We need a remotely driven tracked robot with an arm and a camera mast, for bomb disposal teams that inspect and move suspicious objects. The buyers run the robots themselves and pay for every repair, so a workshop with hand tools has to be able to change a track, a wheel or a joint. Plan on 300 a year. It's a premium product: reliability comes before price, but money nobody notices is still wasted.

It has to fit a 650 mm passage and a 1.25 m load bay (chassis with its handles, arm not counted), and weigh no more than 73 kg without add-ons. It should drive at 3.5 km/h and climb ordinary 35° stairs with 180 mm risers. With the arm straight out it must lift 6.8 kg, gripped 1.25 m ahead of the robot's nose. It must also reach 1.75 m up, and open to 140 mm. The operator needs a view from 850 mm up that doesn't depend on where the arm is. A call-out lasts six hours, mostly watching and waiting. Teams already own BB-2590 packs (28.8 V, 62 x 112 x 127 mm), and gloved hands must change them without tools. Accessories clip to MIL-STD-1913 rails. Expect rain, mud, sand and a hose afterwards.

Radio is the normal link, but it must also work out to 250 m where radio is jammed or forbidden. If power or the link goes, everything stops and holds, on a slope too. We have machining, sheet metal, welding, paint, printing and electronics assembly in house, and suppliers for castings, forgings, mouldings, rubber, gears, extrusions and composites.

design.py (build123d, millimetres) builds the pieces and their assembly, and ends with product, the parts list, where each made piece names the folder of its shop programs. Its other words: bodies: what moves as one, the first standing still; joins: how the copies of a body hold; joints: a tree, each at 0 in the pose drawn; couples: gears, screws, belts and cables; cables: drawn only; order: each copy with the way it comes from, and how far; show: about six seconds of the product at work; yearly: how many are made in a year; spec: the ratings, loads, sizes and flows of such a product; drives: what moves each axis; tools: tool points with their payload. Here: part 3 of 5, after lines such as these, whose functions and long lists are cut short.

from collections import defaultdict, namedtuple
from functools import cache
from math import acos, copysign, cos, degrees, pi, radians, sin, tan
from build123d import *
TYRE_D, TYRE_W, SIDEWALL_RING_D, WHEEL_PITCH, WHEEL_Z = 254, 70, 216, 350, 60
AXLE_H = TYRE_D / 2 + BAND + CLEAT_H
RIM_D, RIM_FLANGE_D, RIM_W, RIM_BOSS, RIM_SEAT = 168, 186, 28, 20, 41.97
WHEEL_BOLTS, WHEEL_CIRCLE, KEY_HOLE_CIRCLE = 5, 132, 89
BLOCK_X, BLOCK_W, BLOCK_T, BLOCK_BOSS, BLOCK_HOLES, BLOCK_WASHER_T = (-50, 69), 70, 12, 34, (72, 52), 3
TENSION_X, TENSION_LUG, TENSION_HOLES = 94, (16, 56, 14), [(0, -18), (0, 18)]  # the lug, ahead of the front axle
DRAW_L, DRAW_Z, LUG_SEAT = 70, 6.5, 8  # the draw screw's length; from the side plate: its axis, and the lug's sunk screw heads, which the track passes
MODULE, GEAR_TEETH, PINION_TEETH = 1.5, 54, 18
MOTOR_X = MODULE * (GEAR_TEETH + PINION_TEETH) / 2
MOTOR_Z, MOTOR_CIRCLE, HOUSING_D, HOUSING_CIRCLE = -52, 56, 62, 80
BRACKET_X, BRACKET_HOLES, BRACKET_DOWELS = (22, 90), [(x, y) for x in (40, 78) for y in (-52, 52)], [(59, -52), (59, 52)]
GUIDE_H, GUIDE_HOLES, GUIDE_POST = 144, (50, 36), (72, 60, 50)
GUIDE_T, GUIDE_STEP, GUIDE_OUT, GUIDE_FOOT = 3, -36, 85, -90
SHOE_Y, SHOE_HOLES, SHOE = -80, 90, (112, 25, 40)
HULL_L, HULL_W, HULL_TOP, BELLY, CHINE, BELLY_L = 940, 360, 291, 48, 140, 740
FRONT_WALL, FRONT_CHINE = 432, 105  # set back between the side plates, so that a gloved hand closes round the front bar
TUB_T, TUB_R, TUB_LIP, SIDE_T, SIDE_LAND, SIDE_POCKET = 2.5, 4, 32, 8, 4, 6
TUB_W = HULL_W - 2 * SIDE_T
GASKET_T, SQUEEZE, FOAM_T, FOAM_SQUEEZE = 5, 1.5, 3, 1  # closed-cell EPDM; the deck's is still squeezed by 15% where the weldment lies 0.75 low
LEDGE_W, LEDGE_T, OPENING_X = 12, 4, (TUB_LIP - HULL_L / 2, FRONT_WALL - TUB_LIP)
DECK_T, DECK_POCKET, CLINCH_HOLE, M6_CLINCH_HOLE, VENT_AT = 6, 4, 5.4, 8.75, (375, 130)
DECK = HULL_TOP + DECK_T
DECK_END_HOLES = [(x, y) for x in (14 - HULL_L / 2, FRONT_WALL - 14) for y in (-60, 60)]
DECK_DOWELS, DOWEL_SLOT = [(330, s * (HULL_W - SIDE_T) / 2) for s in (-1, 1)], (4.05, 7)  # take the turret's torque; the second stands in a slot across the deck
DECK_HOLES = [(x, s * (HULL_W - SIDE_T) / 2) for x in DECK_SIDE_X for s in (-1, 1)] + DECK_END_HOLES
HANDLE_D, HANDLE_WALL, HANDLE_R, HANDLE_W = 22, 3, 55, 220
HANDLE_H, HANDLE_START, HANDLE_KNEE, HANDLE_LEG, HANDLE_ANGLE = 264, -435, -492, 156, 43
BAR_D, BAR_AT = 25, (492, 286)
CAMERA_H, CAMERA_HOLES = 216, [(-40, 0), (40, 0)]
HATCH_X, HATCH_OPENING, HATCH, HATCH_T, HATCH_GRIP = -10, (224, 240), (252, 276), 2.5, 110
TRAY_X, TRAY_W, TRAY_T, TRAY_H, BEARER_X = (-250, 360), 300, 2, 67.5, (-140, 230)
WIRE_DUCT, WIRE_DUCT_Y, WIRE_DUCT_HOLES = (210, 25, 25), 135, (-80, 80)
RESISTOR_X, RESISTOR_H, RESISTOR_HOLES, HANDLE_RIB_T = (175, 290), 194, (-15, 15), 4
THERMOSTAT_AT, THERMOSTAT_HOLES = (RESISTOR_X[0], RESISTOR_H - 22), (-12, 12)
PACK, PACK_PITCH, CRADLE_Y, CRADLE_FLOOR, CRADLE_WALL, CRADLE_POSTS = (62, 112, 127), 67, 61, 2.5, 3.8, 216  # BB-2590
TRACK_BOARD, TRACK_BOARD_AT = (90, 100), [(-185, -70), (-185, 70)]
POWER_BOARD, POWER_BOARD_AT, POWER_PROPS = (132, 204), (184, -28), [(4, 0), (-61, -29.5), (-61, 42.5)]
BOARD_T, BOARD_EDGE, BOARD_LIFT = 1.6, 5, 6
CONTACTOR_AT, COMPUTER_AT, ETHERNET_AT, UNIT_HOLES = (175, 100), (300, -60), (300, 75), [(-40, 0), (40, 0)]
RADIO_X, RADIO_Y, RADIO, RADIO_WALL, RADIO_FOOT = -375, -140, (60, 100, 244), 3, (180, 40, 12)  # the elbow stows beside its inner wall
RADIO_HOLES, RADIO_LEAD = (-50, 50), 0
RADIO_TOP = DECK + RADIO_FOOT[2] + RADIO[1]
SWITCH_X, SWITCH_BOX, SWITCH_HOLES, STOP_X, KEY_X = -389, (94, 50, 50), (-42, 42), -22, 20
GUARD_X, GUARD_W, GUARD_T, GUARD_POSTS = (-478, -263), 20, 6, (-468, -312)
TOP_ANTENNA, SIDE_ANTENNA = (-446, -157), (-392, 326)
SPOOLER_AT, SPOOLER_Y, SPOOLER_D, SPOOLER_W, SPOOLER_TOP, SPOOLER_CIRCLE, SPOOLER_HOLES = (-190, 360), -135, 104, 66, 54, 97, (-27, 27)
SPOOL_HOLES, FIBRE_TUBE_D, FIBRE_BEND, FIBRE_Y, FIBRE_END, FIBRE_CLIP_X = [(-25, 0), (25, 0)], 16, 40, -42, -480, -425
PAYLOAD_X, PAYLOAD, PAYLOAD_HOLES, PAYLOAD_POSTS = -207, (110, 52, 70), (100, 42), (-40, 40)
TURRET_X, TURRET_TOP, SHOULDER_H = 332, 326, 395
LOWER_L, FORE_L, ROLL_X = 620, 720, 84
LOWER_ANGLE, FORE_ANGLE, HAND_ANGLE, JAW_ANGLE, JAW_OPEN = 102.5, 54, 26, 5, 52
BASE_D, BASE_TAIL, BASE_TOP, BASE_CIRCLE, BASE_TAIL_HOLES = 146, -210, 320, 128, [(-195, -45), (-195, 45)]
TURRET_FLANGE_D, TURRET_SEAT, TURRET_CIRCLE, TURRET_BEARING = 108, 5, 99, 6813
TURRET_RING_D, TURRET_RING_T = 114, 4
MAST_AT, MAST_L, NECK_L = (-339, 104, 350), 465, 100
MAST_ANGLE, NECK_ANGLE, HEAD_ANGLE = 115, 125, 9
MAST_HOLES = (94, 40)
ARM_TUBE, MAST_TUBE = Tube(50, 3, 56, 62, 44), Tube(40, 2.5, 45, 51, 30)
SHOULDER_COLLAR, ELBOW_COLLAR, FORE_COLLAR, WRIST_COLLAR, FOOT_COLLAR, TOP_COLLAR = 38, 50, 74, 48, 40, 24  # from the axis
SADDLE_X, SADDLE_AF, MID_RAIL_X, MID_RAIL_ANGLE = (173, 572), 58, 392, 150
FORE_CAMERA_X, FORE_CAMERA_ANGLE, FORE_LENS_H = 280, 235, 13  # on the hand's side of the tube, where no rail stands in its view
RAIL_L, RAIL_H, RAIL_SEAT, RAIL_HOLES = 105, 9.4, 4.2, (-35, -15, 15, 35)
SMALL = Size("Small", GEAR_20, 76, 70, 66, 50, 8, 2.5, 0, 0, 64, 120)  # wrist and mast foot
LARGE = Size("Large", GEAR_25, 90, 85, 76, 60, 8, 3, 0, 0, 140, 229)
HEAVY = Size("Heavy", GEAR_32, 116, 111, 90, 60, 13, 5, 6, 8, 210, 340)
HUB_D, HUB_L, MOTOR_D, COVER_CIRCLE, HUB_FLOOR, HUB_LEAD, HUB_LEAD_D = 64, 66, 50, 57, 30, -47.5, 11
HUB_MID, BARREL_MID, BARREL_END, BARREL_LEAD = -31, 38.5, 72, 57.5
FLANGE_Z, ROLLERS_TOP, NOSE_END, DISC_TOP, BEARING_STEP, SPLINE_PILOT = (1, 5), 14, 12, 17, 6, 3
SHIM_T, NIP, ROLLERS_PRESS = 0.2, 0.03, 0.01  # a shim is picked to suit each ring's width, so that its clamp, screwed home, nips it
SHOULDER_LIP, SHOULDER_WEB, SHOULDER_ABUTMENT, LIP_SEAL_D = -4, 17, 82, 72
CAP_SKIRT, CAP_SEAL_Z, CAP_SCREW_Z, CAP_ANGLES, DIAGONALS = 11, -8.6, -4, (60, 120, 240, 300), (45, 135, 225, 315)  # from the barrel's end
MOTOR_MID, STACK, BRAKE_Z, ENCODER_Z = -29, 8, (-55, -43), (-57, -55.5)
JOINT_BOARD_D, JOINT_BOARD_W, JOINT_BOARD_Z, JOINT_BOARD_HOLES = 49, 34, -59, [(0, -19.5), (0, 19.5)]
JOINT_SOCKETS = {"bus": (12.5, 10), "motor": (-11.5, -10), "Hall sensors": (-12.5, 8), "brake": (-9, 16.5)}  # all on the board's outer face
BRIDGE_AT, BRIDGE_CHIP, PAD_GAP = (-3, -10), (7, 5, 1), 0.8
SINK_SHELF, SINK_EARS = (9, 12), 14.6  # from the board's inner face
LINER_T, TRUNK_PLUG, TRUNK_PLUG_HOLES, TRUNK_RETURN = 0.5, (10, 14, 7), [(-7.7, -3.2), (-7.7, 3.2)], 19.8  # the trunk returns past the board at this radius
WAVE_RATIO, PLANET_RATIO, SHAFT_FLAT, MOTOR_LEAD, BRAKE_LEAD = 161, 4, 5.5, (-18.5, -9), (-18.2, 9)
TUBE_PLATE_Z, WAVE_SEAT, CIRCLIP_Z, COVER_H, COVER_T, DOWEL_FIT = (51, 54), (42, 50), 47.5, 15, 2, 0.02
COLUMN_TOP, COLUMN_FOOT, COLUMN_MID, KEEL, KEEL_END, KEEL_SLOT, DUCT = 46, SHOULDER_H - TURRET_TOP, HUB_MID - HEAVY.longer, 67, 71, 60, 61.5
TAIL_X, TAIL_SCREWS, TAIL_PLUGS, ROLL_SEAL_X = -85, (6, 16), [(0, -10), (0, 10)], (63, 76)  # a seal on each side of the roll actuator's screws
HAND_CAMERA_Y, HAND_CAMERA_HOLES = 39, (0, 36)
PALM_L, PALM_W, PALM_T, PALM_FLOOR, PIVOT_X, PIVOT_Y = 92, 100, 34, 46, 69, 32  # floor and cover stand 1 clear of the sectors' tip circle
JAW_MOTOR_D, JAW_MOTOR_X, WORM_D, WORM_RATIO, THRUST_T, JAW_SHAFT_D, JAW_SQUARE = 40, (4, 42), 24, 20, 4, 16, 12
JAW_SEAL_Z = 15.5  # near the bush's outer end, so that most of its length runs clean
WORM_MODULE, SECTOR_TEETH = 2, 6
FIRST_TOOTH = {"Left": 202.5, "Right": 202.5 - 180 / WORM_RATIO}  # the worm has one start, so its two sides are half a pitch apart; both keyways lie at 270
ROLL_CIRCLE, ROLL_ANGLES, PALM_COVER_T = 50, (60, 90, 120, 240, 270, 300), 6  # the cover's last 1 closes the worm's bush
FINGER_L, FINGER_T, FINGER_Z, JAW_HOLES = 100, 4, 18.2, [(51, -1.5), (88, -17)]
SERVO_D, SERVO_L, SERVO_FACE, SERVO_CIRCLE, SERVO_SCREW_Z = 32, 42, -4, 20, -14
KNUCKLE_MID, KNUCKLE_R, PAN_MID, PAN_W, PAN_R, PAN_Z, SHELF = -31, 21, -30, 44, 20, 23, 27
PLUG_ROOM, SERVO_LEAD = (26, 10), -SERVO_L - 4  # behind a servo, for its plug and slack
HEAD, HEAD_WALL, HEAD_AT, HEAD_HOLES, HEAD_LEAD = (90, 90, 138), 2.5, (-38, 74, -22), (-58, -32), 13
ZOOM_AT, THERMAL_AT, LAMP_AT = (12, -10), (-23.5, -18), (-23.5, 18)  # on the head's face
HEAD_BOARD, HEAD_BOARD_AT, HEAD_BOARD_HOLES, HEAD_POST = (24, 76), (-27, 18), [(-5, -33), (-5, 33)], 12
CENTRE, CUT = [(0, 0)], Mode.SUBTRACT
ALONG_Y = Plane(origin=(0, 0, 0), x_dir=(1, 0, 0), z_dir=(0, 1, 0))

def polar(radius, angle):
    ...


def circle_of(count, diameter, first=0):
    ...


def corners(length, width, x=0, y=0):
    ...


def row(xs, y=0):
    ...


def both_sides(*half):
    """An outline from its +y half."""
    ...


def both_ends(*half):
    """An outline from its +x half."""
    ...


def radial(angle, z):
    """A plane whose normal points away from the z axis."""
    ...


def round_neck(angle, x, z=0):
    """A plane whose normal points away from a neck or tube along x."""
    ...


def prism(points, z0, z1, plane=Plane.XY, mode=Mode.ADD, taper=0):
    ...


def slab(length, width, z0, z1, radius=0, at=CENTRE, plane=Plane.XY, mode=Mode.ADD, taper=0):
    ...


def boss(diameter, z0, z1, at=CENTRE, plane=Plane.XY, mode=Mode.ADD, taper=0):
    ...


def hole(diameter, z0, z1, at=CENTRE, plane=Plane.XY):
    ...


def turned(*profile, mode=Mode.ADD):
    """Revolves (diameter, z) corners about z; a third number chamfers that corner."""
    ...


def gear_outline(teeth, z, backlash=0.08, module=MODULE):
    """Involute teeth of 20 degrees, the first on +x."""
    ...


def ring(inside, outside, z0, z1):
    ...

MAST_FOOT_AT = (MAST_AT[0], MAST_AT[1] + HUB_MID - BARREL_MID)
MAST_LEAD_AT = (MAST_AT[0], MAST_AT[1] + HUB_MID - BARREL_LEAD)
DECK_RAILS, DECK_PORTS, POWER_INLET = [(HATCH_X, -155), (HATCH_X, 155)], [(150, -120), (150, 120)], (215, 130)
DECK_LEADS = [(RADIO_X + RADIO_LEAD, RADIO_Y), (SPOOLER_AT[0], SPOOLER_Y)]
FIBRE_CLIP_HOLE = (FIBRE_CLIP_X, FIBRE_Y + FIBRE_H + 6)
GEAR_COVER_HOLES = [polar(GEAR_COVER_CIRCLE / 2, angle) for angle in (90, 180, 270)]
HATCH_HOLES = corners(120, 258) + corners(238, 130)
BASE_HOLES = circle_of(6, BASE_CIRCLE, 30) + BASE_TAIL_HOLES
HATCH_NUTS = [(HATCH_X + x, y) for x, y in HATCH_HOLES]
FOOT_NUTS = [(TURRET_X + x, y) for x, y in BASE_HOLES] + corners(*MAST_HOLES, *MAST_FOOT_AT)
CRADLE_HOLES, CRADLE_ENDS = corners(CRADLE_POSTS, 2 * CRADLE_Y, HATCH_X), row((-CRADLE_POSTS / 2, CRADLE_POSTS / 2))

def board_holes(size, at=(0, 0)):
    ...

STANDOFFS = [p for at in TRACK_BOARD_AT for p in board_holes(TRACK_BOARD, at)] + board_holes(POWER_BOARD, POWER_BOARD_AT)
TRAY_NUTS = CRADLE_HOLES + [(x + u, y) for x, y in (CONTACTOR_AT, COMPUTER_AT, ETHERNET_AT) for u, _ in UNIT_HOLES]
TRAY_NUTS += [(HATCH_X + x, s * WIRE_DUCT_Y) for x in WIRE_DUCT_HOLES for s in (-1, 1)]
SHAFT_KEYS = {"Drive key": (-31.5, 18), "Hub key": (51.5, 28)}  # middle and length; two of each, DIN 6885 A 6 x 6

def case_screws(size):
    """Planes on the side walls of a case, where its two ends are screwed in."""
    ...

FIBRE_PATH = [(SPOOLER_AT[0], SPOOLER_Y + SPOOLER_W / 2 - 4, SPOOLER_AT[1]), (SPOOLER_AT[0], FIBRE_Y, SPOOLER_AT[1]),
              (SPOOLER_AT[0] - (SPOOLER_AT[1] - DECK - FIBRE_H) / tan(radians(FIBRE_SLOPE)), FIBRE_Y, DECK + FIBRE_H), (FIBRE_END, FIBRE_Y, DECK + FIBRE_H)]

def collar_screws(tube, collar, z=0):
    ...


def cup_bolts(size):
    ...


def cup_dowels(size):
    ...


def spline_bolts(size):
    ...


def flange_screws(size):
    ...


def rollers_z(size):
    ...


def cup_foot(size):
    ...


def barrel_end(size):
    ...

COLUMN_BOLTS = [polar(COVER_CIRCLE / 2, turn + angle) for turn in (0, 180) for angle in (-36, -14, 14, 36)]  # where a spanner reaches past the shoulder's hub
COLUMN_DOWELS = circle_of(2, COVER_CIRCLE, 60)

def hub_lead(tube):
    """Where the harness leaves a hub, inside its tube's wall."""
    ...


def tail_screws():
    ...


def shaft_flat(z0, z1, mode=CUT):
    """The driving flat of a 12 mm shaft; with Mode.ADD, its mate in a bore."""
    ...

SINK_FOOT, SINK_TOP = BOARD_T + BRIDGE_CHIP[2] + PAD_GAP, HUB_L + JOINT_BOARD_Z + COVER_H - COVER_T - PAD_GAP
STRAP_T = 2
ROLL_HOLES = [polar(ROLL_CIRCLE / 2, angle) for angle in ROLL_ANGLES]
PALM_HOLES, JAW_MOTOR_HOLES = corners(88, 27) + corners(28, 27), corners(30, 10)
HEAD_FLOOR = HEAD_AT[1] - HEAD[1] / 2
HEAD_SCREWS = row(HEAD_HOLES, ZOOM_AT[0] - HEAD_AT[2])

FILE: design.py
def make_brake():
    back, face = BRAKE_Z
    with BuildPart() as brake:
        turned((15.2, back), (35, back, 0.5), (35, face - 1.2), (32, face - 1.2), (32, face), (15.2, face))
        slab(7, 47, face - 3, face, 3.5)
        boss(6, JOINT_BOARD_Z, face - 3, JOINT_BOARD_HOLES)
        hole(15.2, back, face)
        hole(30.4, -47.6, -45.9)
        hole(3.2, JOINT_BOARD_Z, face, JOINT_BOARD_HOLES)
    return brake.part


def make_brake_disc():
    with BuildPart() as disc:
        turned((12.04, -50), (15, -50), (15, -47.5), (30, -47.5), (30, -46), (15, -46), (15, -43.5), (12.04, -43.5))
        shaft_flat(-50, -43.5, Mode.ADD)
    return disc.part


def plug_nose(mode):
    """Two cut corners key it."""
    length, width, height = TRUNK_PLUG
    prism(both_ends((width / 2 - 1, 1), (width / 2 - 1, height - 2.5), (width / 2 - 2.5, height - 1)), length / 2, length / 2 + 5, Plane.YZ, mode)


def make_trunk_plug():
    """Its cores come in from below, on the axis."""
    length, width, height = TRUNK_PLUG
    with BuildPart() as plug:
        slab(length, width, 0, height)
        slab(length + 1, width - 2, 0, 3, 2, [(-length / 2, 0)])
        plug_nose(Mode.ADD)
        hole(2.7, 0, 3, TRUNK_PLUG_HOLES)
    return plug.part


def make_trunk_socket():
    """Its cores leave by its end or its underside."""
    length, width, height = TRUNK_PLUG
    with BuildPart() as shell:
        prism(both_sides((length / 2, width / 2), (TRUNK_RETURN + 2.4, width / 2, 6)), 0, height)
        plug_nose(CUT)
    return shell.part


def actuator(diameter, length, bore, screw, angles):
    with BuildPart() as body:
        turned((bore, -length), (diameter - 0.04, -length, 0.5), (diameter - 0.04, SERVO_FACE), (18.1, SERVO_FACE), (18.1, -20), (bore, -20))
        for angle in angles:
            hole(screw, diameter / 2 - 6.5, diameter / 2, plane=radial(angle, SERVO_SCREW_Z))
    return body.part


def make_servo():
    return actuator(SERVO_D, SERVO_L, 0, 3, (90, 270))


def make_roll_actuator():
    return actuator(MOTOR_D, 48, 12.5, 4, DIAGONALS)


def make_servo_flange():
    with BuildPart() as flange:
        turned((0, -20), (18, -20), (18, -3.8), (28, -3.8), (28, 0), (8.9, 0), (8.9, 1.5), (0, 1.5))
        hole(3, -3.8, 0, circle_of(4, SERVO_CIRCLE, 45))
    return flange.part


def make_roll_flange():
    with BuildPart() as flange:
        turned((8, -20), (18, -20), (18, -3.8), (55, -3.8), (55, 0), (JAW_MOTOR_D + 0.05, 0), (JAW_MOTOR_D + 0.05, 2, 0.3), (8, 2))
        hole(3, -3.8, 0, ROLL_HOLES)
    return flange.part


def make_jaw_motor():
    back, face = JAW_MOTOR_X
    with BuildPart() as motor:
        turned((0, back), (JAW_MOTOR_D, back), (JAW_MOTOR_D, face, 0.5), (8.1, face), (8.1, face - 10), (0, face - 10))
        hole(3, face - 6, face, JAW_MOTOR_HOLES)
    return motor.part


def make_jaw_motor_shaft():
    with BuildPart() as shaft:
        boss(8, JAW_MOTOR_X[1] - 10, PALM_L + 4)
        slab(1, 8, PALM_FLOOR + THRUST_T - 0.2, PALM_L + 4, at=[(3.5, 0)], mode=CUT)
    return shaft.part


def make_worm():
    """Slides on the shaft's flat, so that the needle bearings take its thrust both ways."""
    ends = PALM_FLOOR + THRUST_T + 0.05, PALM_L - THRUST_T - 0.05
    with BuildPart() as worm:
        add(ring(8.02, WORM_D - 2.2 * WORM_MODULE, *ends))
        slab(1, 6, *ends, at=[(3.52, 0)])
    return worm.part


def make_worm_wheel(side):
    """A sector whose teeth cover the finger's swing. Left and right differ in where the teeth stand to the keyway."""
    step, first = 360 / WORM_RATIO, FIRST_TOOTH[side]
    teeth = gear_outline(WORM_RATIO, -9, module=WORM_MODULE).rotate(Axis.Z, first)
    with BuildPart() as wheel:
        extrude(teeth, amount=18)
        prism([(0, 0), *[polar(30, first + step * (k * SECTOR_TEETH / 2 - 0.5)) for k in range(3)]], -9, 9, mode=Mode.INTERSECT)
        boss(25, -9, 9)
        hole(JAW_SHAFT_D, -9, 9)
        slab(5, 10.3, -9, 9, at=[(0, -5.15)], mode=CUT)
    return wheel.part


def flanged_bush(bore, outside, flange, length, flange_t, *mouth):
    with BuildPart() as bush:
        turned((bore, -length, *mouth), (outside, -length, 0.3), (outside, 0), (flange, 0), (flange, flange_t), (bore, flange_t))
    return bush.part


# ---------------------------------------------------------------- where each copy goes, on which body, and in which order

places, bodies = defaultdict(list), defaultdict(list, chassis=[])
order, joins, joints, couples, drives, cables = [], [], [], [], [], []
X, Y, Z = Vector(1, 0, 0), Vector(0, 1, 0), Vector(0, 0, 1)
FLIP, TO_RIGHT, TO_X = Rot(180, 0, 0), Rot(90, 0, 0), Plane.YZ.location


def spin(angle):
    return Rot(0, 0, angle)


def lift(z):
    return Pos(0, 0, z)


def point(at, *local):
    return [round(v, 3) for v in (at * Pos(*local)).position] if local else [round(v, 3) for v in at.position]


def way(at, local):
    return [round(v, 6) for v in (at * Pos(local)).position - at.position]


def copy(piece, at, body, *joined):
    """A new copy, and the (copy, kind) pairs that it is joined to."""
    places[piece].append(at)
    name = f"{piece}-{len(places[piece])}"
    bodies[body].append(name)
    joins.extend([name, other, kind] for other, kind in joined)
    return name


def fit(steps, names, at, side=Z, travel=90):
    steps.append({"put": names, "from": way(at, side), "travel": travel} if steps else {"put": names})


def put(steps, piece, at, body, side=Z, *joined, travel=90):
    """A new copy that comes in from that side of its own frame."""
    name = copy(piece, at, body, *joined)
    fit(steps, [name], at, side, travel)
    return name


def fasten(steps, piece, at, body, holes=CENTRE, travel=0):
    names = [copy(piece, at * Pos(x, y), body) for x, y in holes]
    fit(steps, names, at, Z, travel or (25 + int(piece.split("x")[-1]) if piece[-1].isdigit() else 30))
    return names


def fasten_round(steps, piece, at, body, planes, radius):
    for plane in planes:
        fasten(steps, piece, at * plane.location * lift(radius), body)


def mount(steps, name, group, at, side=Z, travel=90):
    steps.append({"group": name, "steps": group})
    fit(steps, ["@" + name], at, side, travel)


def bearing(steps, number, at, side, shaft, housing, inner=(), outer=()):
    rings = [copy(f"Inner ring {number}", at, shaft, *inner), copy(f"Outer ring {number}", at, housing, *outer)]
    fit(steps, rings, at, side)
    return rings


def hinge(name, on, moves, at, **more):
    joints.append({"name": name, "type": "hinge", "on": on, "moves": moves, "at": point(at), "axis": way(at, Z), **more})


def drive(joint, by, rated, peak, speed, brake):
    drives.append({"joint": joint, "by": by, "rated": rated, "peak": peak, "speed": speed, "brake": brake})


def lead(diameter, *stations):
    """A cable through (body, frame, point, direction) stations."""
    cables.append({"d": diameter, "finish": "black rubber", "through": [[body, point(at, *p), way(at, Vector(d).normalized())] for body, at, p, d in stations]})


def wire(diameter, body, at, *stations):
    lead(diameter, *[(body, at, p, d) for p, d in stations])


HULL, C = Location(), "chassis"
ON_DECK = lift(DECK)
SIDES = {"right": Pos(0, -HULL_W / 2, AXLE_H) * TO_RIGHT, "left": Pos(0, HULL_W / 2, AXLE_H) * Rot(-90, 0, 0)}
CRADLES = [Pos(HATCH_X, 0, TRAY_H) * spin(turn) * Pos(0, CRADLE_Y) for turn in (180, 0)]


def build_hull():
    tub = put(order, "Tub", HULL, C)  # all seams TIG welded
    put(order, "Tray bearer", HULL, C, Z, (tub, "weld"), travel=260)
    floor = []
    tray = put(floor, "Tray", HULL, C, Z, (tub, "weld"))
    fit(floor, [copy("Standoff", Pos(x, y, TRAY_H - TRAY_T), C, (tray, "press")) for x, y in STANDOFFS], HULL, -Z, 30)
    fit(floor, [copy("Clinch nut", Pos(x, y, TRAY_H - TRAY_T) * FLIP, C, (tray, "press")) for x, y in TRAY_NUTS], HULL, -Z, 30)
    mount(order, "tray", floor, HULL, Z, 260)
    handle = put(order, "Rear handle", HULL, C, -X, (tub, "weld"))
    for s in (-1, 1):
        put(order, "Handle rib", Pos(TUB_T - HULL_L / 2, s * HANDLE_W / 2, HANDLE_H - HANDLE_D / 2) * TO_RIGHT, C, X, (tub, "weld"), (handle, "weld"))
    put(order, "Handle stay", Pos(HANDLE_KNEE, 0, HANDLE_H) * Rot(0, HANDLE_ANGLE - 90, 0), C, Y, (tub, "weld"), (handle, "weld"), travel=30)
    plates = [put(order, name, Pos(0, -s * TUB_W / 2) * TO_RIGHT, C, Z * s, (tub, "weld")) for name, s in (("Right side plate", 1), ("Left side plate", -1))]
    for plate, s, turn in zip(plates, (-1, 1), (FLIP, HULL)):
        put(order, "Seal ledge", Pos(0, s * (TUB_W - LEDGE_W) / 2, HULL_TOP - LEDGE_T / 2) * turn, C, Z * s, (plate, "weld"), (tub, "weld"))
    bar = put(order, "Front bar", Pos(BAR_AT[0], 0, BAR_AT[1]) * TO_RIGHT, C, Z, *[(plate, "weld") for plate in plates], travel=380)
    # All holes for the deck's screws and dowels are made after welding, from one jig that spans the hull.
    for x, y in DECK_END_HOLES:
        clinch = copy("Hatch nut", Pos(x, y, HULL_TOP - TUB_T) * FLIP, C, (tub, "press"))
        order.append({"put": [clinch], "path": [[0, 0, -10], [copysign(50, -x), 0, 0], [0, 0, 90]]})
    fit(order, [copy("Deck dowel", Pos(x, y, DECK - 16), C, (plate, "press")) for plate, (x, y) in zip(plates, DECK_DOWELS)], HULL)
    for side in SIDES.values():
        put(order, "Bar plug", Pos(BAR_AT[0], 0, BAR_AT[1] - AXLE_H) * side, C, Z, (bar, "press"))
    for turn, x in ((0, FRONT_WALL), (180, HULL_L / 2)):
        wall = spin(turn) * Pos(x, 0, CAMERA_H) * TO_X
        put(order, "Driving camera", wall, C)
        fasten(order, "Cap screw M4x10", wall * lift(-TUB_T) * FLIP, C, CAMERA_HOLES, 60)


def upright(side, x):
    """A wheel's frame, turned so that its x points up and its keys lie above and below the shaft."""
    return SIDES[side] * Pos(x, 0) * spin(90 if side == "right" else -90)


def build_drive(side):
    keyed = upright(side, -WHEEL_PITCH)
    at, wheel, motor = SIDES[side] * Pos(-WHEEL_PITCH, 0), f"{side} drive wheel", f"{side} pinion"
    housing = put(order, "Drive housing", at, C)
    fasten(order, "Cap screw M6x16", at * lift(8), C, circle_of(4, HOUSING_CIRCLE, 45))
    outer = bearing(order, 6205, at * lift(2), Z, wheel, C, outer=[(housing, "press")])
    put(order, "Drive spacer", at, wheel, -Z)
    inner = bearing(order, 6205, at * lift(-22), -Z, wheel, C, outer=[(housing, "press")])
    put(order, "Shaft seal", at * lift(17.5), C, Z, (housing, "press"))
    shaft = put(order, "Drive shaft", keyed, wheel, Z, (outer[0], "press"), (inner[0], "press"), travel=110)
    for piece, (z, _) in SHAFT_KEYS.items():
        for angle, up in ((0, 1), (180, -1)):
            key = copy(piece, keyed * radial(angle, z).location * lift(6.5), wheel, (shaft, "press"))
            order.append({"put": [key], "path": [[0, 0, 8 * up], way(at, Z * copysign(70, z)), [0, 0, 190]]})
    gear = put(order, "Drive gear", keyed * lift(-42), wheel, -Z)
    put(order, "Gear washer", at * lift(-42) * FLIP, wheel)
    fasten(order, "Button screw M6x16", at * lift(-45) * FLIP, wheel)
    put(order, "Gear cover", at, C, -Z)  # packed with grease
    fasten(order, "Cap screw M4x12", at * lift(-SIDE_T - 5) * FLIP, C, GEAR_COVER_HOLES, 70)

    face, group = at * Pos(MOTOR_X, 0, MOTOR_Z), []
    put(group, "Motor bracket", at, C)
    unit = [copy("Track motor", face, C), copy("Track motor shaft", face, motor)]
    fit(group, unit, face, -Z)
    fasten(group, "Button screw M5x14", face * lift(6), C, circle_of(4, MOTOR_CIRCLE, 45))
    pinion = put(group, "Pinion", face * lift(9), motor)
    put(group, "Shaft washer", face * lift(27), motor)
    fasten(group, "Button screw M4x8", face * lift(28), motor)
    order.extend([{"group": f"{side} gearmotor", "steps": group}, {"put": [f"@{side} gearmotor"], "path": [[100, 0, 0], way(at, -20 * Z), [0, 0, 240]]}])
    fit(order, [copy("Bracket dowel", at * Pos(x, y, -16), C, (f"{side.capitalize()} side plate-1", "press")) for x, y in BRACKET_DOWELS], at)
    fasten(order, "Cap screw M6x20", at, C, BRACKET_HOLES)
    hinge(f"{side} track", C, wheel, at)
    hinge(motor, C, motor, face)
    couples.append({"follows": motor, "drive": f"{side} track", "ratio": -GEAR_TEETH / PINION_TEETH, "between": [pinion, gear]})
    drive(f"{side} track", unit, 36, 72, 480, True)

def build_electrics():
    """With the packs out, a hand reaches the fuses and plugs through the hatch. To change a board, the deck is unplugged there and lifted."""
    for piece, size, at in [*[("Track board", TRACK_BOARD, at) for at in TRACK_BOARD_AT], ("Power board", POWER_BOARD, POWER_BOARD_AT)]:
        seat = Pos(*at, TRAY_H + BOARD_LIFT)
        put(order, piece, seat, C, travel=240)
        fasten(order, "Button screw M3x6", seat * lift(BOARD_T), C, board_holes(size))
    for piece, at in (("Contactor", CONTACTOR_AT), ("Computer", COMPUTER_AT), ("Ethernet switch", ETHERNET_AT)):
        put(order, piece, Pos(*at, TRAY_H), C, travel=240)
        fasten(order, "Cap screw M4x8", Pos(*at, TRAY_H + 3), C, UNIT_HOLES)
    for s in (-1, 1):
        walls = [("Braking resistor", Pos(x, s * TUB_W / 2, RESISTOR_H) * Rot(90 * s, 0, 0), RESISTOR_HOLES) for x in RESISTOR_X]
        for piece, at, holes in [("Wire duct", Pos(HATCH_X, s * WIRE_DUCT_Y, TRAY_H), WIRE_DUCT_HOLES), *walls]:
            put(order, piece, at, C)
            fasten(order, "Button screw M4x8", at * lift(2), C, row(holes))
        at = Pos(THERMOSTAT_AT[0], s * TUB_W / 2, THERMOSTAT_AT[1]) * Rot(90 * s, 0, 0)
        put(order, "Thermostat", at, C)
        fasten(order, "Button screw M3x6", at * lift(1), C, row(THERMOSTAT_HOLES))
    for at in CRADLES:
        put(order, "Cradle", at, C, travel=240)
        fasten(order, "Pack post", at * lift(CRADLE_FLOOR), C, CRADLE_ENDS)


def build_packs():
    for at in CRADLES:
        fit(order, [copy("Battery", at * Pos(k * PACK_PITCH, 0, CRADLE_FLOOR), C) for k in (-1, 0, 1)], at, Z, 240)
        put(order, "Pack bar", at * lift(CRADLE_FLOOR + PACK[2]), C, travel=60)
        for x, _ in CRADLE_ENDS:
            screw = copy("Thumb screw", at * Pos(x, 0, CRADLE_FLOOR + PACK[2] + 3), C)
            order.append({"put": [screw], "path": [[0, 0, 30], way(at, X * -x / 4), [0, 0, 120]]})
    seat, hatch = Pos(HATCH_X, 0, DECK + FOAM_T - FOAM_SQUEEZE), []
    put(order, "Hatch gasket", Pos(HATCH_X, 0, DECK), C)
    put(hatch, "Hatch", seat, C)
    put(hatch, "Hatch handle", seat * lift(HATCH_T), C)
    fasten(hatch, "Cap screw M4x8", seat * FLIP, C, row((-HATCH_GRIP / 2, HATCH_GRIP / 2)))
    mount(order, "hatch", hatch, HULL)
    fasten(order, "Thumb screw", seat * lift(HATCH_T), C, HATCH_HOLES)


def build_wheel(name, at, driven):
    """A split rim in its tyre, on bearings or on the drive hub."""
    middle, group = at * lift(WHEEL_Z) * spin(180), []
    tyre = put(group, "Drive tyre" if driven else "Tyre", middle, name)
    seats = []
    for which, turn in (("outer", HULL), ("inner", FLIP)):
        moulded = []
        seats.append(put(moulded, "Rim insert", middle * turn, name))
        put(moulded, "Rim half", middle * turn, name, -Z, (seats[-1], "overmould"))
        mount(group, f"{name} {which} half", moulded, middle * turn)
    if driven:
        put(group, "Drive hub", at, name, -Z)
        put(group, "Hub ring", middle * lift(8), name, Z, (seats[0], "press"))
    else:
        bearing(group, 6004, middle * lift(-RIM_BOSS), -Z, C, name, outer=[(seats[1], "press")])
        put(group, "Bearing spacer", middle, C)
        bearing(group, 6004, middle * lift(8), Z, C, name, outer=[(seats[0], "press")])
        hinge(name, C, name, middle)
    bolts = circle_of(WHEEL_BOLTS, WHEEL_CIRCLE)
    fasten(group, "Rim sleeve", middle, name, bolts, 60)
    fasten(group, "Flange bolt M8x60" if driven else "Flange bolt M8x55", middle * lift(RIM_BOSS), name, bolts)
    fasten(group, "Rim nut", middle * FLIP * lift(RIM_BOSS + 5 * driven), name, bolts)
    mount(order, name, group, at)
    put(order, "Hub washer" if driven else "Axle washer", middle * lift(RIM_BOSS), name if driven else C)
    fasten(order, "Axle nut", middle * lift(RIM_BOSS + 3), name if driven else C)
    return tyre


def build_running_gear(side):
    at = SIDES[side]
    lug = at * Pos(WHEEL_PITCH + TENSION_X, 0)
    put(order, "Tension lug", lug, C)
    fasten(order, "Cap screw M6x16", lug * lift(LUG_SEAT), C, TENSION_HOLES)
    for name, piece, x in (("middle", "Middle block", 0), ("front", "Axle block", WHEEL_PITCH)):
        group = []
        block = put(group, piece, at * Pos(x, 0), C)
        put(group, "Axle", at * Pos(x, 0), C, Z, (block, "press"))
        mount(order, f"{side} {name} axle", group, at)
        fasten(order, "Block washer", at * Pos(x, 0, BLOCK_T), C, corners(*BLOCK_HOLES))
        fasten(order, "Cap screw M6x25", at * Pos(x, 0, BLOCK_T + BLOCK_WASHER_T), C, corners(*BLOCK_HOLES))
    draw = lug * Pos(TENSION_LUG[0] / 2, 0, DRAW_Z) * TO_X  # a straight 5 mm key reaches this screw from the front, between side plate and track
    put(order, "Draw washer", draw, C)
    fasten(order, "Draw screw", draw * lift(1.6), C)
    driver = build_wheel(f"{side} drive wheel", upright(side, -WHEEL_PITCH), True)
    idlers = {name: build_wheel(name, upright(side, x), False) for name, x in ((f"{side} middle wheel", 0), (f"{side} front wheel", WHEEL_PITCH))}
    track = copy("Track", at * lift(WHEEL_Z), C)
    cord = copy("Track cord", at * lift(WHEEL_Z), C, (track, "overmould"))
    # With the front axle slid back, the lugs pass over the tyres. The draw screw then tensions the track; the block is screwed tight through the rim,
    # and a last turn of the draw screw against it locks that too.
    order.extend([{"group": f"{side} track", "steps": [{"put": [cord]}, {"put": [track], "in_place": "poured"}]}, {"put": [f"@{side} track"], "in_place": "wound"}])
    couples.extend({"follows": name, "drive": f"{side} track", "between": [tyre, driver], "belt": track} for name, tyre in idlers.items())
    for name, x in (("first", -WHEEL_PITCH / 2), ("second", WHEEL_PITCH / 2)):
        guide, group = spin(180 * (side == "left")) * Pos(x, -HULL_W / 2, GUIDE_H) * TO_RIGHT, []
        put(order, "Guide post", guide, C)
        put(group, "Guide plate", guide, C)
        put(group, "Guide shoe", guide * Pos(0, SHOE_Y - 5, GUIDE_OUT - GUIDE_T), C, -Z)
        fasten(group, "Button screw M5x14", guide * lift(GUIDE_OUT), C, row((-SHOE_HOLES / 2, SHOE_HOLES / 2), SHOE_Y))
        mount(order, f"{name} {side} guide", group, guide)
        fasten(order, "Cap screw M6x60", guide * lift(GUIDE_POST[2] + GUIDE_T), C, corners(*GUIDE_HOLES))


def close_case(steps, size, at, body):
    for plane in case_screws(size):
        fasten(steps, "Button screw M3x8", at * plane.location, body)


def build_deck():
    under, deck = lift(HULL_TOP) * FLIP, []
    plate = put(deck, "Deck", lift(HULL_TOP), C)
    for piece, holes in (("Hatch nut", HATCH_NUTS), ("Foot nut", FOOT_NUTS), ("Grommet", DECK_LEADS[1:]), ("Radio grommet", DECK_LEADS[:1])):
        fit(deck, [copy(piece, Pos(x, y) * under, C, (plate, "press")) for x, y in holes], under)

    at, top = Pos(RADIO_X, RADIO_Y, RADIO_TOP - RADIO[1] / 2) * TO_X, Pos(SWITCH_X, RADIO_Y, RADIO_TOP)
    put(deck, "Radio foot", Pos(RADIO_X, RADIO_Y, DECK), C)
    lined = []
    radio_case = put(lined, "Radio case", at, C)
    for z in (RADIO_TOP - RADIO[1] + RADIO_WALL, RADIO_TOP):
        put(lined, "Radio grommet", Pos(RADIO_X + RADIO_LEAD, RADIO_Y, z), C, Z, (radio_case, "press"), travel=20)
    mount(deck, "radio case", lined, HULL)
    put(deck, "Radio", Pos(RADIO_X, RADIO_Y, RADIO_TOP - RADIO[1] + RADIO_WALL), C, -X, travel=230)
    fasten(deck, "Cap screw M5x30", under, C, row([RADIO_X + x for x in RADIO_HOLES], -RADIO_Y))
    for turn in (HULL, FLIP):
        put(deck, "Radio end", at * turn * lift(RADIO[2] / 2), C, travel=30)
    close_case(deck, RADIO, at, C)
    put(deck, "Top antenna", Pos(*TOP_ANTENNA, RADIO_TOP), C)
    put(deck, "Switch housing", top, C)
    for piece, x, s in (("Stop button", STOP_X, -1), ("Main switch", KEY_X, 1)):
        put(deck, piece, top * Pos(x, s * SWITCH_BOX[1] / 2, SWITCH_BOX[2] / 2) * Rot(-90 * s, 0, 0), C)
    posts = row([x - SWITCH_X for x in GUARD_POSTS])
    fasten(deck, "Guard post", top, C, posts)
    put(deck, "Guard bar", top * lift(SWITCH_BOX[2]), C, travel=110)
    fasten(deck, "Cap screw M3x60", top * lift(SWITCH_BOX[2] + GUARD_T), C, posts + row(SWITCH_HOLES))

    drum, box = Pos(SPOOLER_AT[0], SPOOLER_Y, SPOOLER_AT[1]) * TO_RIGHT, Pos(PAYLOAD_X, SPOOLER_Y, SPOOLER_AT[1] + SPOOLER_TOP)
    spooler = put(deck, "Spooler housing", drum, C, Y)
    fasten(deck, "Cap screw M5x16", under, C, row([SPOOLER_AT[0] + x for x in SPOOLER_HOLES], -SPOOLER_Y))
    fibre_tube = put(deck, "Fibre tube", HULL, C, Y, (spooler, "glue"), travel=30)
    put(deck, "Tube clip", Pos(FIBRE_CLIP_X, FIBRE_Y, DECK), C, -X, (fibre_tube, "clamp"))
    fasten(deck, "Button screw M4x8", lift(DECK + 2), C, [FIBRE_CLIP_HOLE])
    # A cartridge comes with its plug on, and with a stiff leader by which that is drawn through the tube.
    put(deck, "Fibre spool", drum * lift(4 - SPOOLER_W / 2), C)
    fasten(deck, "Cap screw M5x12", drum * FLIP * lift(SPOOLER_W / 2), C, SPOOL_HOLES)
    stern = Pos(FIBRE_PATH[-1]) * Rot(0, -90, 0)
    bush = put(deck, "Fibre bush", stern, C, Z, (fibre_tube, "press"))
    put(deck, "Fibre plug", stern * lift(2), C, Z, (bush, "press"))  # parked by its boot; it is drawn out to the operator's unit
    put(deck, "Spooler cover", drum * lift(SPOOLER_W / 2), C)
    fasten(deck, "Button screw M3x8", drum * lift(SPOOLER_W / 2 + 2), C, circle_of(4, SPOOLER_CIRCLE, 45))
    payload_box = put(deck, "Payload box", box, C)
    put(deck, "Cable sleeve", box * Pos(SPOOLER_AT[0] - PAYLOAD_X, 0, 3), C, Z, (payload_box, "press"))
    fasten(deck, "Cap screw M5x12", box * lift(3), C, row([SPOOLER_AT[0] - PAYLOAD_X + x for x in SPOOLER_HOLES]))
    seat, lid = box * lift(PAYLOAD[2]), []
    put(lid, "Payload lid", seat, C)
    put(lid, "Payload module", seat, C, -Z)
    fasten(lid, "Button screw M3x8", seat * lift(3), C, row((-20, 20)))
    fasten(lid, "Binding post", seat * lift(3), C, row(PAYLOAD_POSTS))
    mount(deck, "payload lid", lid, seat)
    fasten(deck, "Button screw M3x8", seat * lift(3), C, corners(*PAYLOAD_HOLES))
    fasten(deck, "Payload port", ON_DECK, C, DECK_PORTS)
    fasten(deck, "Power inlet", ON_DECK, C, [POWER_INLET])  # an outside supply lifts the stowed arm off the hatch when the packs are flat
    fasten(deck, "Vent", ON_DECK, C, [VENT_AT])
    for x, y in DECK_RAILS:
        build_rail(deck, Pos(x, y, DECK), C)

    put(order, "Deck gasket", lift(HULL_TOP), C)
    mount(order, "deck", deck, HULL)
    fasten(order, "Button screw M4x16", ON_DECK, C, DECK_HOLES)
    wall = Pos(SIDE_ANTENNA[0], RADIO_Y - RADIO[0] / 2, SIDE_ANTENNA[1]) * TO_RIGHT
    put(order, "Antenna socket", wall, C)
    fit(order, [copy("Side antenna", wall, C), copy("Antenna nut", wall, C)], wall)


def build_rail(steps, at, body):
    put(steps, "Rail", at, body)
    fasten(steps, "Button screw M3x8", at * lift(RAIL_SEAT), body, row(RAIL_HOLES))


Half = namedtuple("Half", "copy at body")
HUB_TUBES = {"shoulder": ARM_TUBE, "elbow": ARM_TUBE, "mast foot": MAST_TUBE}
TRUNK_TURNS = {"turret": 90, "wrist": 180}  # motor and board are turned to where the trunk leaves: the keel's duct, the tail


def line_barrel(steps, size, barrel, hub_body):
    """Presses the crossed roller bearing into a barrel, and gives its inner ring. The heavy one goes in from the cap's side."""
    at, kind, heavy = barrel.at, size.name, size is HEAVY
    side = Z if heavy else -Z
    rings = [copy(f"{kind} roller inner ring", at, hub_body), copy(f"{kind} roller outer ring", at, barrel.body, (barrel.copy, "press"))]
    fit(steps, rings, at, side)
    put(steps, f"{kind} outer shim", at * lift(ROLLERS_TOP if heavy else rollers_z(size)[0] - SHIM_T), barrel.body, side)
    flange = put(steps, f"{kind} bearing flange", at, barrel.body, side)
    if heavy:
        put(steps, "Large lip seal", at * lift(SHOULDER_LIP + 0.5), barrel.body, -Z, (barrel.copy, "press"))
    else:
        fasten(steps, f"Button screw M{size.screw}x10", at * lift(FLANGE_Z[0]) * FLIP, barrel.body, flange_screws(size))
        put(steps, f"{kind} lip seal", at * lift(FLANGE_Z[0] + 0.5), barrel.body, -Z, (flange, "press"))
    return rings[0]


def build_board(steps, name, at, body):
    group = []
    board = put(group, "Joint board", at, body)
    put(group, "Bridge chip", at * Pos(*BRIDGE_AT, BOARD_T), body, Z, (board, "solder"))
    mount(steps, f"{name} board", group, at)


def couple_trunk(steps, at, body):
    """The plug of a joint's lead is screwed down, and the socket of the next link's lead latches onto it."""
    put(steps, "Trunk plug", at, body)
    fasten(steps, "Button screw M2.5x6", at * lift(3), body, TRUNK_PLUG_HOLES)
    steps.append({"put": [copy("Trunk socket", at, body)], "path": [way(at, 6 * X), way(at, 40 * Z)]})


def plug_in(diameter, body, board, socket, *stations):
    """A lead that comes past a joint board, loops over it and ends in that socket."""
    start, end = Vector(stations[-1][0][:2]), Vector(JOINT_SOCKETS[socket])
    wire(diameter, body, board, *stations, (tuple((start + end) / 2 + Z * 10.5), end - start), ((end.X, end.Y, BOARD_T), -Z))


def build_joint(steps, name, size, hub, barrel, moves, span, speed, cover=True):
    """Fills a hub and a lined barrel that stand on one axis."""
    at, kind, wave, rotor = hub.at * spin(TRUNK_TURNS.get(name, 0)), size.name, f"{name} wave", f"{name} rotor"
    rear, front, mouth, cup_floor = at * lift(-size.longer), barrel.at * lift(size.deeper), barrel.at * lift(barrel_end(size)), cup_foot(size) + 3
    sized = lambda piece: f"Long {piece.lower()}" if size.longer else piece
    pilot = bearing(steps, 6801, at * lift(7), Z, wave, hub.body)
    fit(steps, [copy("Cup dowel", at * Pos(x, y, cup_floor - 20), hub.body, (hub.copy, "press")) for x, y in cup_dowels(size)], at)
    put(steps, "Small inner shim" if size is SMALL else "Large inner shim", at * lift(ROLLERS_TOP), hub.body)
    put(steps, f"{kind} clamp disc", at, hub.body)
    flexspline = put(steps, f"{kind} flexspline", at, hub.body)
    fasten(steps, f"Cap screw M{size.gear.bolt}x{cup_floor}", at * lift(cup_floor), hub.body, cup_bolts(size))
    shaft = put(steps, sized("Wave shaft"), at, wave, Z, (pilot[0], "press"))
    generator = put(steps, f"{kind} wave generator", at * lift(size.deeper), wave)
    put(steps, "Circlip", at * lift(CIRCLIP_Z + size.deeper), wave, Z, (shaft, "snap"))
    spline = put(steps, f"{kind} circular spline", barrel.at, barrel.body)

    if name in HUB_TUBES:
        put(steps, "Edge sleeve", rear * radial(0, hub_lead(HUB_TUBES[name])).location * lift(HUB_FLOOR) * FLIP, hub.body, Z, (hub.copy, "press"), travel=10)
    put(steps, "Tube bush", at, wave, -Z, (shaft, "press"))
    clutch = put(steps, f"{kind} clutch ring", at, wave, -Z, (shaft, "press"))  # the slip clutch between motor and reducer
    put(steps, "Ring gear", at, hub.body, -Z, (hub.copy, "glue"))
    carrier = put(steps, "Planet carrier", at, wave, -Z, (clutch, "press"))
    middle, ends, motor = at * lift(MOTOR_MID - size.longer / 2), (at * lift(MOTOR_MID), rear * lift(MOTOR_MID) * FLIP), []
    spindle = put(motor, sized("Rotor shaft"), at, rotor)
    magnets = put(motor, sized("Rotor"), middle, rotor, Z, (spindle, "glue"))
    outer = [bearing(motor, 6801, end * lift(8), Z, rotor, hub.body, inner=[(spindle, "press")])[1] for end in ends]
    stator = put(motor, sized("Stator"), middle, hub.body, Z, (hub.copy, "glue"))
    shields = [put(motor, "Motor shield", end, hub.body, Z, (hub.copy, "glue"), (seated, "press")) for end, seated in zip(ends, outer)]
    put(motor, "Cable sleeve", ends[1] * Pos(*MOTOR_LEAD, 14), hub.body, Z, (shields[1], "press"))
    sun = put(motor, "Sun gear", at, rotor, Z, (spindle, "glue"))
    fit(motor, [copy("Brake", rear, hub.body), copy("Brake disc", rear, rotor, (spindle, "glue"))], at, -Z)
    mount(steps, f"{name} motor", motor, at, -Z)

    guide, lid, cooler = [], [], []
    plate = put(guide, f"{kind} tube plate", front, barrel.body)
    tube = put(guide, sized("Harness tube"), barrel.at, barrel.body, -Z, (plate, "glue"))
    put(guide, sized("Liner"), barrel.at, barrel.body, Z, (tube, "press"), travel=140)
    mount(steps, f"{name} harness", guide, at, Z, 150)
    if name != "shoulder":  # its lead leaves by the keel's wide slot
        put(steps, "Bus sleeve", barrel.at * radial(0, BARREL_LEAD).location * lift(size.bore / 2), barrel.body, -Z, (barrel.copy, "press"), travel=10)
    fasten(steps, f"Cap screw M{size.gear.spline_bolt}x{55 if size is HEAVY else 20}", front * lift(TUBE_PLATE_Z[1]), barrel.body, spline_bolts(size))
    put(steps, "Encoder ring", rear, barrel.body, -Z, (tube, "glue"))
    couple_trunk(steps, front * lift(TUBE_PLATE_Z[1]), barrel.body)  # the joint's lead is threaded from here
    board = rear * lift(JOINT_BOARD_Z) * FLIP
    build_board(steps, name, board, hub.body)
    sink = put(cooler, "Heat sink", board, hub.body)
    put(cooler, "Chip pad", board * lift(BOARD_T), hub.body, -Z, (sink, "glue"))
    put(cooler, "Cover pad", board * lift(SINK_TOP), hub.body, Z, (sink, "glue"))
    mount(steps, f"{name} heat sink", cooler, board)
    fasten(steps, "Cap screw M3x35", board * lift(SINK_EARS), hub.body, JOINT_BOARD_HOLES)
    couple_trunk(steps, board * lift(SINK_SHELF[1]), hub.body)
    put(lid, f"{kind} cap", mouth, barrel.body)
    put(lid, f"{kind} cap seal", mouth * lift(CAP_SEAL_Z), barrel.body, -Z)
    mount(steps, f"{name} cap", lid, at, Z, 40)
    fasten_round(steps, "Button screw M4x8", mouth, barrel.body, [radial(angle, CAP_SCREW_Z) for angle in CAP_ANGLES], size.barrel / 2)
    if cover:
        seat, lid = rear * lift(-HUB_L) * FLIP, []
        put(lid, "Hub cover", seat, hub.body)
        put(lid, "Cover seal", seat * lift(-2.1), hub.body, -Z)
        mount(steps, f"{name} cover", lid, seat, Z, 30)
        fasten(steps, "Button screw M3x20", seat * lift(COVER_H), hub.body, circle_of(4, COVER_CIRCLE, 45))

    fixed = barrel if moves is hub else hub
    hinge(name, fixed.body, moves.body, at * lift(10), range=span)
    hinge(wave, hub.body, wave, at * lift(10))
    hinge(rotor, hub.body, rotor, middle)
    couples.append({"follows": wave, "drive": name, "ratio": WAVE_RATIO * (-1 if moves is hub else 1), "between": [generator, flexspline if moves is hub else spline], "unit": True})
    couples.append({"follows": rotor, "drive": wave, "ratio": PLANET_RATIO, "between": [sun, carrier], "unit": True})
    drive(name, [stator, magnets], size.rated, size.peak, speed, True)
    x, y = JOINT_SOCKETS["bus"]
    wire(2, hub.body, board, ((x, TRUNK_PLUG[1] / 2 - 1, SINK_SHELF[1]), (0, 1, -1.1)), ((x, y, BOARD_T), -Z))  # the board's branch, from the trunk's socket
    plug_in(2.5, hub.body, board, "motor", ((*MOTOR_LEAD, JOINT_BOARD_Z - MOTOR_MID + 7.5), Z), ((*MOTOR_LEAD, BOARD_T), Z))
    plug_in(1.5, hub.body, board, "Hall sensors", ((*MOTOR_LEAD, BOARD_T), Z))
    plug_in(1.5, hub.body, board, "brake", ((-15.7, 7.7, -7), (-2, 1, 0)), ((*BRAKE_LEAD, -2), Z), ((*BRAKE_LEAD, BOARD_T), Z))


def build_link(piece, tube, length, near, far_piece, mids, collars, sleeves=()):
    """Bonds a tube into the housing near, and a second housing onto its other end."""
    axis, body, hoop = near.at * lift(mids[0]), near.body, "Arm collar" if tube is ARM_TUBE else "Mast collar"
    back = axis * Pos(length, 0) * spin(180)
    name = put(order, piece, axis, body, X, (near.copy, "glue"))
    put(order, hoop, axis * Pos(collars[0], 0) * TO_X, body, Z, travel=length)
    for x in sleeves:
        put(order, "Rail saddle", axis * Pos(x, 0), body, X, (name, "glue"), travel=length)
    end, far = [], back * lift(-mids[1])
    housing = put(end, far_piece, far, body, Z, (name, "glue"))
    put(end, hoop, back * Pos(collars[1], 0) * TO_X, body)
    mount(order, far_piece.lower(), end, axis, X, 110)
    for frame, start in zip((axis, back), collars):
        fasten_round(order, "Button screw M5x10", frame, body, collar_screws(tube, start), tube.collar / 2)
    return Half(housing, far, body)


def build_pitch_joint(name, size, fixed, piece, at, body, span, speed, steps=order):
    """Presses the hub into the bearing, whose inner ring a mandrel backs through the open barrel, and fills the joint."""
    if piece.endswith("hub"):
        inner = line_barrel(steps, size, fixed, body)
        hub = moving = Half(put(steps, piece, at, body, -Z, (inner, "press")), at, body)
        barrel = fixed
    else:
        hub, lined = fixed, []
        barrel = moving = Half(put(lined, piece, at, body), at, body)
        joins.append([hub.copy, line_barrel(lined, size, barrel, hub.body), "press"])
        mount(steps, f"lined {name} barrel", lined, at)
    build_joint(steps, name, size, hub, barrel, moving, span, speed)
    return moving


TURRET = Pos(TURRET_X, 0, TURRET_TOP - HUB_L) * FLIP
SHOULDER = Pos(TURRET_X, COLUMN_MID, SHOULDER_H) * TO_RIGHT
COLUMN, LOWER = SHOULDER * spin(-90), SHOULDER * spin(LOWER_ANGLE)
ELBOW = LOWER * Pos(LOWER_L, 0, -HEAVY.longer)
FORE = ELBOW * spin(FORE_ANGLE - LOWER_ANGLE)
WRIST = FORE * Pos(FORE_L, 0) * spin(HAND_ANGLE - FORE_ANGLE)
HAND = WRIST * Pos(ROLL_X, 0, HUB_MID) * Rot(-90, 0, 0)
TAIL = WRIST * Pos(TAIL_X, 0, HUB_MID) * Rot(0, -90, 0)
TAIL_BOARD = TAIL * lift(-29) * FLIP * spin(90)
FOOT = Pos(MAST_AT[0], MAST_AT[1] + HUB_MID, MAST_AT[2]) * TO_RIGHT
MAST = FOOT * spin(MAST_ANGLE)
NECK = MAST * Pos(MAST_L, 0, HUB_MID - KNUCKLE_MID) * spin(NECK_ANGLE - MAST_ANGLE)
PAN = NECK * Pos(NECK_L, 0, PAN_Z - PAN_MID) * spin(180)
TILT = PAN * spin(HEAD_ANGLE - NECK_ANGLE - 180)
SHELL = TILT * Pos(*HEAD_AT) * Rot(0, 90, 0)
HEAD_SEAT = SHELL * ALONG_Y.location * Pos(*HEAD_BOARD_AT, HEAD_WALL + HEAD_POST - HEAD[1] / 2)


def span(low, high, drawn):
    return [low - drawn, high - drawn]


def build_arm():
    foot, turret = Pos(TURRET_X, 0, DECK), []
    barrel = Half(put(turret, "Turret barrel", TURRET * spin(180), C), TURRET * spin(180), C)
    inner = line_barrel(turret, LARGE, barrel, "turret")
    base, top = put(turret, "Arm base", foot, C), Pos(TURRET_X, 0, BASE_TOP)
    bearing(turret, TURRET_BEARING, top * lift(-1) * FLIP, -Z, "turret", C, outer=[(base, "press")])
    hub = Half(put(turret, "Turret hub", TURRET, "turret", -Z, (inner, "press")), TURRET, "turret")
    turret_ring = put(turret, "Turret ring", top, C)
    fasten(turret, "Sunk screw M5x30", top * lift(TURRET_RING_T), C, circle_of(6, TURRET_CIRCLE))
    put(turret, "Large lip seal", top, C, Z, (turret_ring, "press"))
    build_joint(turret, "turret", LARGE, hub, barrel, hub, [-175, 175], 30, cover=False)
    put(turret, "Base seal", foot * lift(0.75), C, -Z, travel=130)
    mount(order, "turret", turret, HULL, Z, 130)
    fasten(order, "Cap screw M6x25", foot * lift(13), C, BASE_HOLES)
    fit(order, [copy("Column dowel", TURRET * Pos(x, y, -HUB_L - 8), "turret", (hub.copy, "press")) for x, y in COLUMN_DOWELS], HULL)
    column = Half(put(order, "Shoulder barrel", COLUMN, "turret", -X), COLUMN, "turret")
    put(order, "Duct lid", COLUMN, "turret", Z, (column.copy, "glue"))
    fasten(order, "Hex bolt M4x35", Pos(TURRET_X, 0, SHOULDER_H - COLUMN_TOP), "turret", COLUMN_BOLTS)

    shoulder = build_pitch_joint("shoulder", HEAVY, column, "Shoulder hub", LOWER, "lower link", span(-11, 179, LOWER_ANGLE), 20)
    elbow = build_link("Lower tube", ARM_TUBE, LOWER_L, shoulder, "Elbow hub", (COLUMN_MID, HUB_MID), (SHOULDER_COLLAR, ELBOW_COLLAR))
    forearm = build_pitch_joint("elbow", LARGE, elbow, "Elbow barrel", FORE, "forearm", span(-171, 99, FORE_ANGLE - LOWER_ANGLE), 25)
    wrist = build_link("Forearm tube", ARM_TUBE, FORE_L, forearm, "Wrist barrel", (BARREL_MID, BARREL_MID), (FORE_COLLAR, WRIST_COLLAR), SADDLE_X)
    for angle, x, radius in ((0, SADDLE_X[0], SADDLE_AF / 2), (0, SADDLE_X[1], SADDLE_AF / 2), (180, SADDLE_X[1], SADDLE_AF / 2), (MID_RAIL_ANGLE, MID_RAIL_X, ARM_TUBE.d / 2)):
        build_rail(order, FORE * round_neck(angle, x, BARREL_MID).location * lift(radius), "forearm")
    put(order, "Forearm camera", FORE * round_neck(FORE_CAMERA_ANGLE, FORE_CAMERA_X, BARREL_MID).location * lift(ARM_TUBE.d / 2), "forearm")
    build_pitch_joint("wrist", SMALL, wrist, "Wrist hub", WRIST, "wrist", span(-90, 90, HAND_ANGLE - FORE_ANGLE), 40)


def build_hand():
    at, tail, strap = TAIL, [], []
    put(tail, "Tail cap", at, "wrist")
    put(tail, "Cover seal", at * lift(-21.1), "wrist", -Z)
    fasten(tail, "Tail plug", at * lift(6), "wrist", TAIL_PLUGS)
    fasten(tail, "Board spacer", TAIL_BOARD * lift(-5), "wrist", JOINT_BOARD_HOLES)
    build_board(tail, "jaws", TAIL_BOARD, "wrist")  # at 1.5 A it needs no heat sink; the worm holds, so its brake socket stays empty
    fasten(tail, "Cap screw M3x12", TAIL_BOARD * lift(BOARD_T), "wrist", JOINT_BOARD_HOLES)
    mount(order, "tail", tail, at)
    seat = WRIST * Pos(0, HAND_CAMERA_Y, HUB_MID) * Rot(-90, 0, 0)
    put(strap, "Camera strap", WRIST * lift(HUB_MID), "wrist")
    put(strap, "Hand camera", seat, "wrist")
    fasten(strap, "Button screw M3x6", seat * FLIP * lift(STRAP_T), "wrist", row(HAND_CAMERA_HOLES))
    mount(order, "hand camera", strap, seat)
    fasten_round(order, "Button screw M3x10", WRIST, "wrist", tail_screws()[:2], ARM_TUBE.neck / 2 + STRAP_T)
    fasten_round(order, "Button screw M3x8", WRIST, "wrist", tail_screws()[2:], ARM_TUBE.neck / 2)

    face, roll, palm = HAND * TO_X, [], []
    for x in ROLL_SEAL_X:
        put(order, "Roll seal", face * lift(x - ROLL_X), "wrist")
    unit = [copy("Roll actuator", face, "wrist"), copy("Roll flange", face, "hand")]
    fit(roll, unit, face)
    fit(roll, [copy("Slip ring", face, "wrist", (unit[0], "glue")), copy("Slip ring rotor", face, "hand", (unit[1], "glue"))], face, -Z)
    mount(order, "roll drive", roll, face)
    fasten_round(order, "Button screw M4x8", face, "wrist", [radial(angle, SERVO_SCREW_Z) for angle in DIAGONALS], ARM_TUBE.neck / 2)
    hinge("roll", "wrist", "hand", face, holds_by=unit)
    drive("roll", unit, 15, 25, 90, False)

    body = put(palm, "Palm", HAND, "hand")
    motor = [copy("Jaw motor", face, "hand"), copy("Jaw motor shaft", face, "worm")]
    fit(palm, motor, face, -Z)
    fasten(palm, "Button screw M3x8", face * lift(PALM_FLOOR), "hand", JAW_MOTOR_HOLES)
    put(palm, "Thrust bearing", face * lift(PALM_FLOOR), "hand")
    mount(order, "palm", palm, face)
    fasten(order, "Cap screw M3x8", face * lift(5), "hand", ROLL_HOLES)
    hinge("worm", "hand", "worm", face * lift(PIVOT_X))
    pivots = [HAND * turn * Pos(PIVOT_X, PIVOT_Y) * spin(JAW_ANGLE) for turn in (HULL, FLIP)]
    worm, wheels = copy("Worm", face, "worm"), [copy(f"{side} worm wheel", pivot, f"{side.lower()} finger") for side, pivot in zip(FIRST_TOOTH, pivots)]
    fit(order, [worm, *wheels], HAND, X)  # meshed on the bench, the three slide in as one
    put(order, "Thrust bearing", face * lift(PALM_L - THRUST_T), "hand")
    for joint, side, pivot in zip(("jaws", "right jaw"), FIRST_TOOTH, pivots):
        finger, keyed = f"{side.lower()} finger", []
        shaft = put(keyed, "Jaw shaft", pivot, finger)
        put(keyed, "Jaw key", pivot * radial(270, 0).location * lift(5), finger, Z, (shaft, "press"))
        mount(order, f"{finger} shaft", keyed, pivot)
        for side in (HULL, FLIP):
            put(order, "Jaw seal", pivot * side * lift(JAW_SEAL_Z), finger)
            put(order, "Jaw bush", pivot * side * lift(PALM_T / 2), "hand", Z, (body, "press"))
        hinge(joint, "hand", finger, pivot, **({"range": span(0, JAW_OPEN, JAW_ANGLE)} if joint == "jaws" else {}))
    lid = []
    cover = put(lid, "Palm cover", face * lift(PALM_L), "hand")
    put(lid, "Worm bush", face * lift(PALM_L), "hand", -Z, (cover, "press"))
    mount(order, "palm cover", lid, face)
    fasten(order, "Button screw M3x10", face * lift(PALM_L + PALM_COVER_T), "hand", PALM_HOLES)
    for finger, pivot in zip(("left finger", "right finger"), pivots):
        jaw = []
        block = put(jaw, "Jaw", pivot, finger)
        put(jaw, "Jaw pad", pivot, finger, -Y, (block, "glue"))
        put(jaw, "Finger", pivot * lift(FINGER_Z), finger)
        fasten(jaw, "Button screw M4x12", pivot * lift(FINGER_Z + FINGER_T), finger, JAW_HOLES)
        mount(order, finger, jaw, pivot)
        put(order, "Finger", pivot * lift(-FINGER_Z - FINGER_T), finger, -Z)
        fasten(order, "Button screw M4x12", pivot * FLIP * lift(FINGER_Z + FINGER_T), finger, [(x, -y) for x, y in JAW_HOLES])
        for side in (HULL, FLIP):
            put(order, "Jaw washer", pivot * side * lift(FINGER_Z + FINGER_T), finger)
            fasten(order, "Button screw M4x8", pivot * side * lift(FINGER_Z + FINGER_T + 1), finger)
    couples.append({"follows": "worm", "drive": "jaws", "ratio": WORM_RATIO, "between": [worm, wheels[0]], "unit": True})
    couples.append({"follows": "right jaw", "drive": "worm", "ratio": 1 / WORM_RATIO, "between": [wheels[1], worm], "unit": True})
    drive("jaws", motor, 32, 48, 17, False)  # 300 N at the pads; the worm locks itself


def build_servo(steps, name, at, flange, on, moves, radius):
    """Its lead is drawn out of the bore and plugged into its back before it goes in."""
    unit = [copy("Servo", at, on), copy("Servo flange", flange, moves)]
    fit(steps, unit, at)
    fasten_round(steps, "Button screw M3x10", at, on, [radial(angle, SERVO_SCREW_Z) for angle in (90, 270)], radius)
    drive(name, unit, 5, 9, 60, False)
    return unit

def build_mast():
    foot = []
    stand = Half(put(foot, "Mast barrel", FOOT * spin(-90), C), FOOT * spin(-90), C)
    hub = build_pitch_joint("mast foot", SMALL, stand, "Mast hub", MAST, "mast", span(0, 160, MAST_ANGLE), 20, foot)
    fasten(foot, "Mast plug", Pos(*MAST_LEAD_AT, DECK) * FLIP, C)
    mount(order, "mast foot", foot, HULL)
    fasten(order, "Cap screw M6x20", lift(DECK + 8), C, corners(*MAST_HOLES, *MAST_FOOT_AT))
    knuckle = build_link("Mast tube", MAST_TUBE, MAST_L, hub, "Mast knuckle", (HUB_MID, KNUCKLE_MID), (FOOT_COLLAR, TOP_COLLAR))
    put(order, "Bus sleeve", knuckle.at * radial(0, SERVO_LEAD).location * lift(KNUCKLE_R - 5), "mast", -Z, (knuckle.copy, "press"), travel=10)
    flange = circle_of(4, SERVO_CIRCLE, 45)
    top = build_servo(order, "mast top", knuckle.at, NECK, "mast", "neck", KNUCKLE_R)
    hinge("mast top", "mast", "neck", NECK, range=span(-90, 90, NECK_ANGLE - MAST_ANGLE), holds_by=top)

    face, neck = PAN * Pos(NECK_L - SHELF, 0, PAN_MID) * TO_X * spin(90), []
    put(neck, "Pan housing", PAN, "pan unit")
    pan = build_servo(neck, "pan", face, face, "pan unit", "neck", PAN_W / 2)
    tilt = build_servo(neck, "tilt", PAN, TILT, "pan unit", "head", PAN_R)
    put(neck, "Neck bracket", NECK, "neck", -X)
    fasten(neck, "Button screw M3x8", face * lift(5), "neck", flange)
    mount(order, "neck", neck, NECK)
    fasten(order, "Button screw M3x8", NECK * lift(5), "neck", flange)
    hinge("pan", "neck", "pan unit", face * FLIP, range=[-180, 180], holds_by=pan)
    hinge("tilt", "pan unit", "head", TILT, range=span(-90, 90, HEAD_ANGLE - NECK_ANGLE + 90), holds_by=tilt)

    shell, head, front, supply = SHELL, [], [], []
    mouth = shell * lift(HEAD[2] / 2)
    wall = put(head, "Head shell", shell, "head")
    put(head, "Cable sleeve", TILT * Pos(0, HEAD_FLOOR + HEAD_WALL, HEAD_LEAD) * Rot(-90, 0, 0), "head", Z, (wall, "press"), travel=20)
    put(supply, "Head board", HEAD_SEAT, "head")
    fasten(supply, "Board post", HEAD_SEAT * FLIP, "head", HEAD_BOARD_HOLES)
    fasten(supply, "Button screw M3x6", HEAD_SEAT * lift(BOARD_T), "head", HEAD_BOARD_HOLES)
    mount(head, "head board", supply, shell, -Z, 130)
    fasten(head, "Button screw M3x8", HEAD_SEAT * FLIP * lift(HEAD_POST + HEAD_WALL), "head", HEAD_BOARD_HOLES)
    put(head, "Zoom camera", shell * Pos(*ZOOM_AT), "head", travel=130)
    put(head, "Head bracket", TILT, "head", -Y)
    fasten(head, "Sunk screw M4x12", TILT * Pos(0, HEAD_FLOOR - 5) * TO_RIGHT, "head", [(x, -v) for x, v in HEAD_SCREWS])
    bezel = put(front, "Head bezel", mouth, "head")
    put(front, "Window", mouth * Pos(*ZOOM_AT, 4), "head", Z, (bezel, "glue"))
    put(front, "Thermal camera", mouth * Pos(*THERMAL_AT), "head", -Z, (bezel, "glue"))
    put(front, "Head lamp", mouth * Pos(*LAMP_AT), "head", -Z, (bezel, "glue"))
    mount(head, "bezel", front, mouth)
    put(head, "Head back", shell * FLIP * lift(HEAD[2] / 2), "head")
    close_case(head, HEAD, shell, "head")
    mount(order, "head", head, TILT)
    fasten(order, "Button screw M3x8", TILT * lift(5), "head", flange)
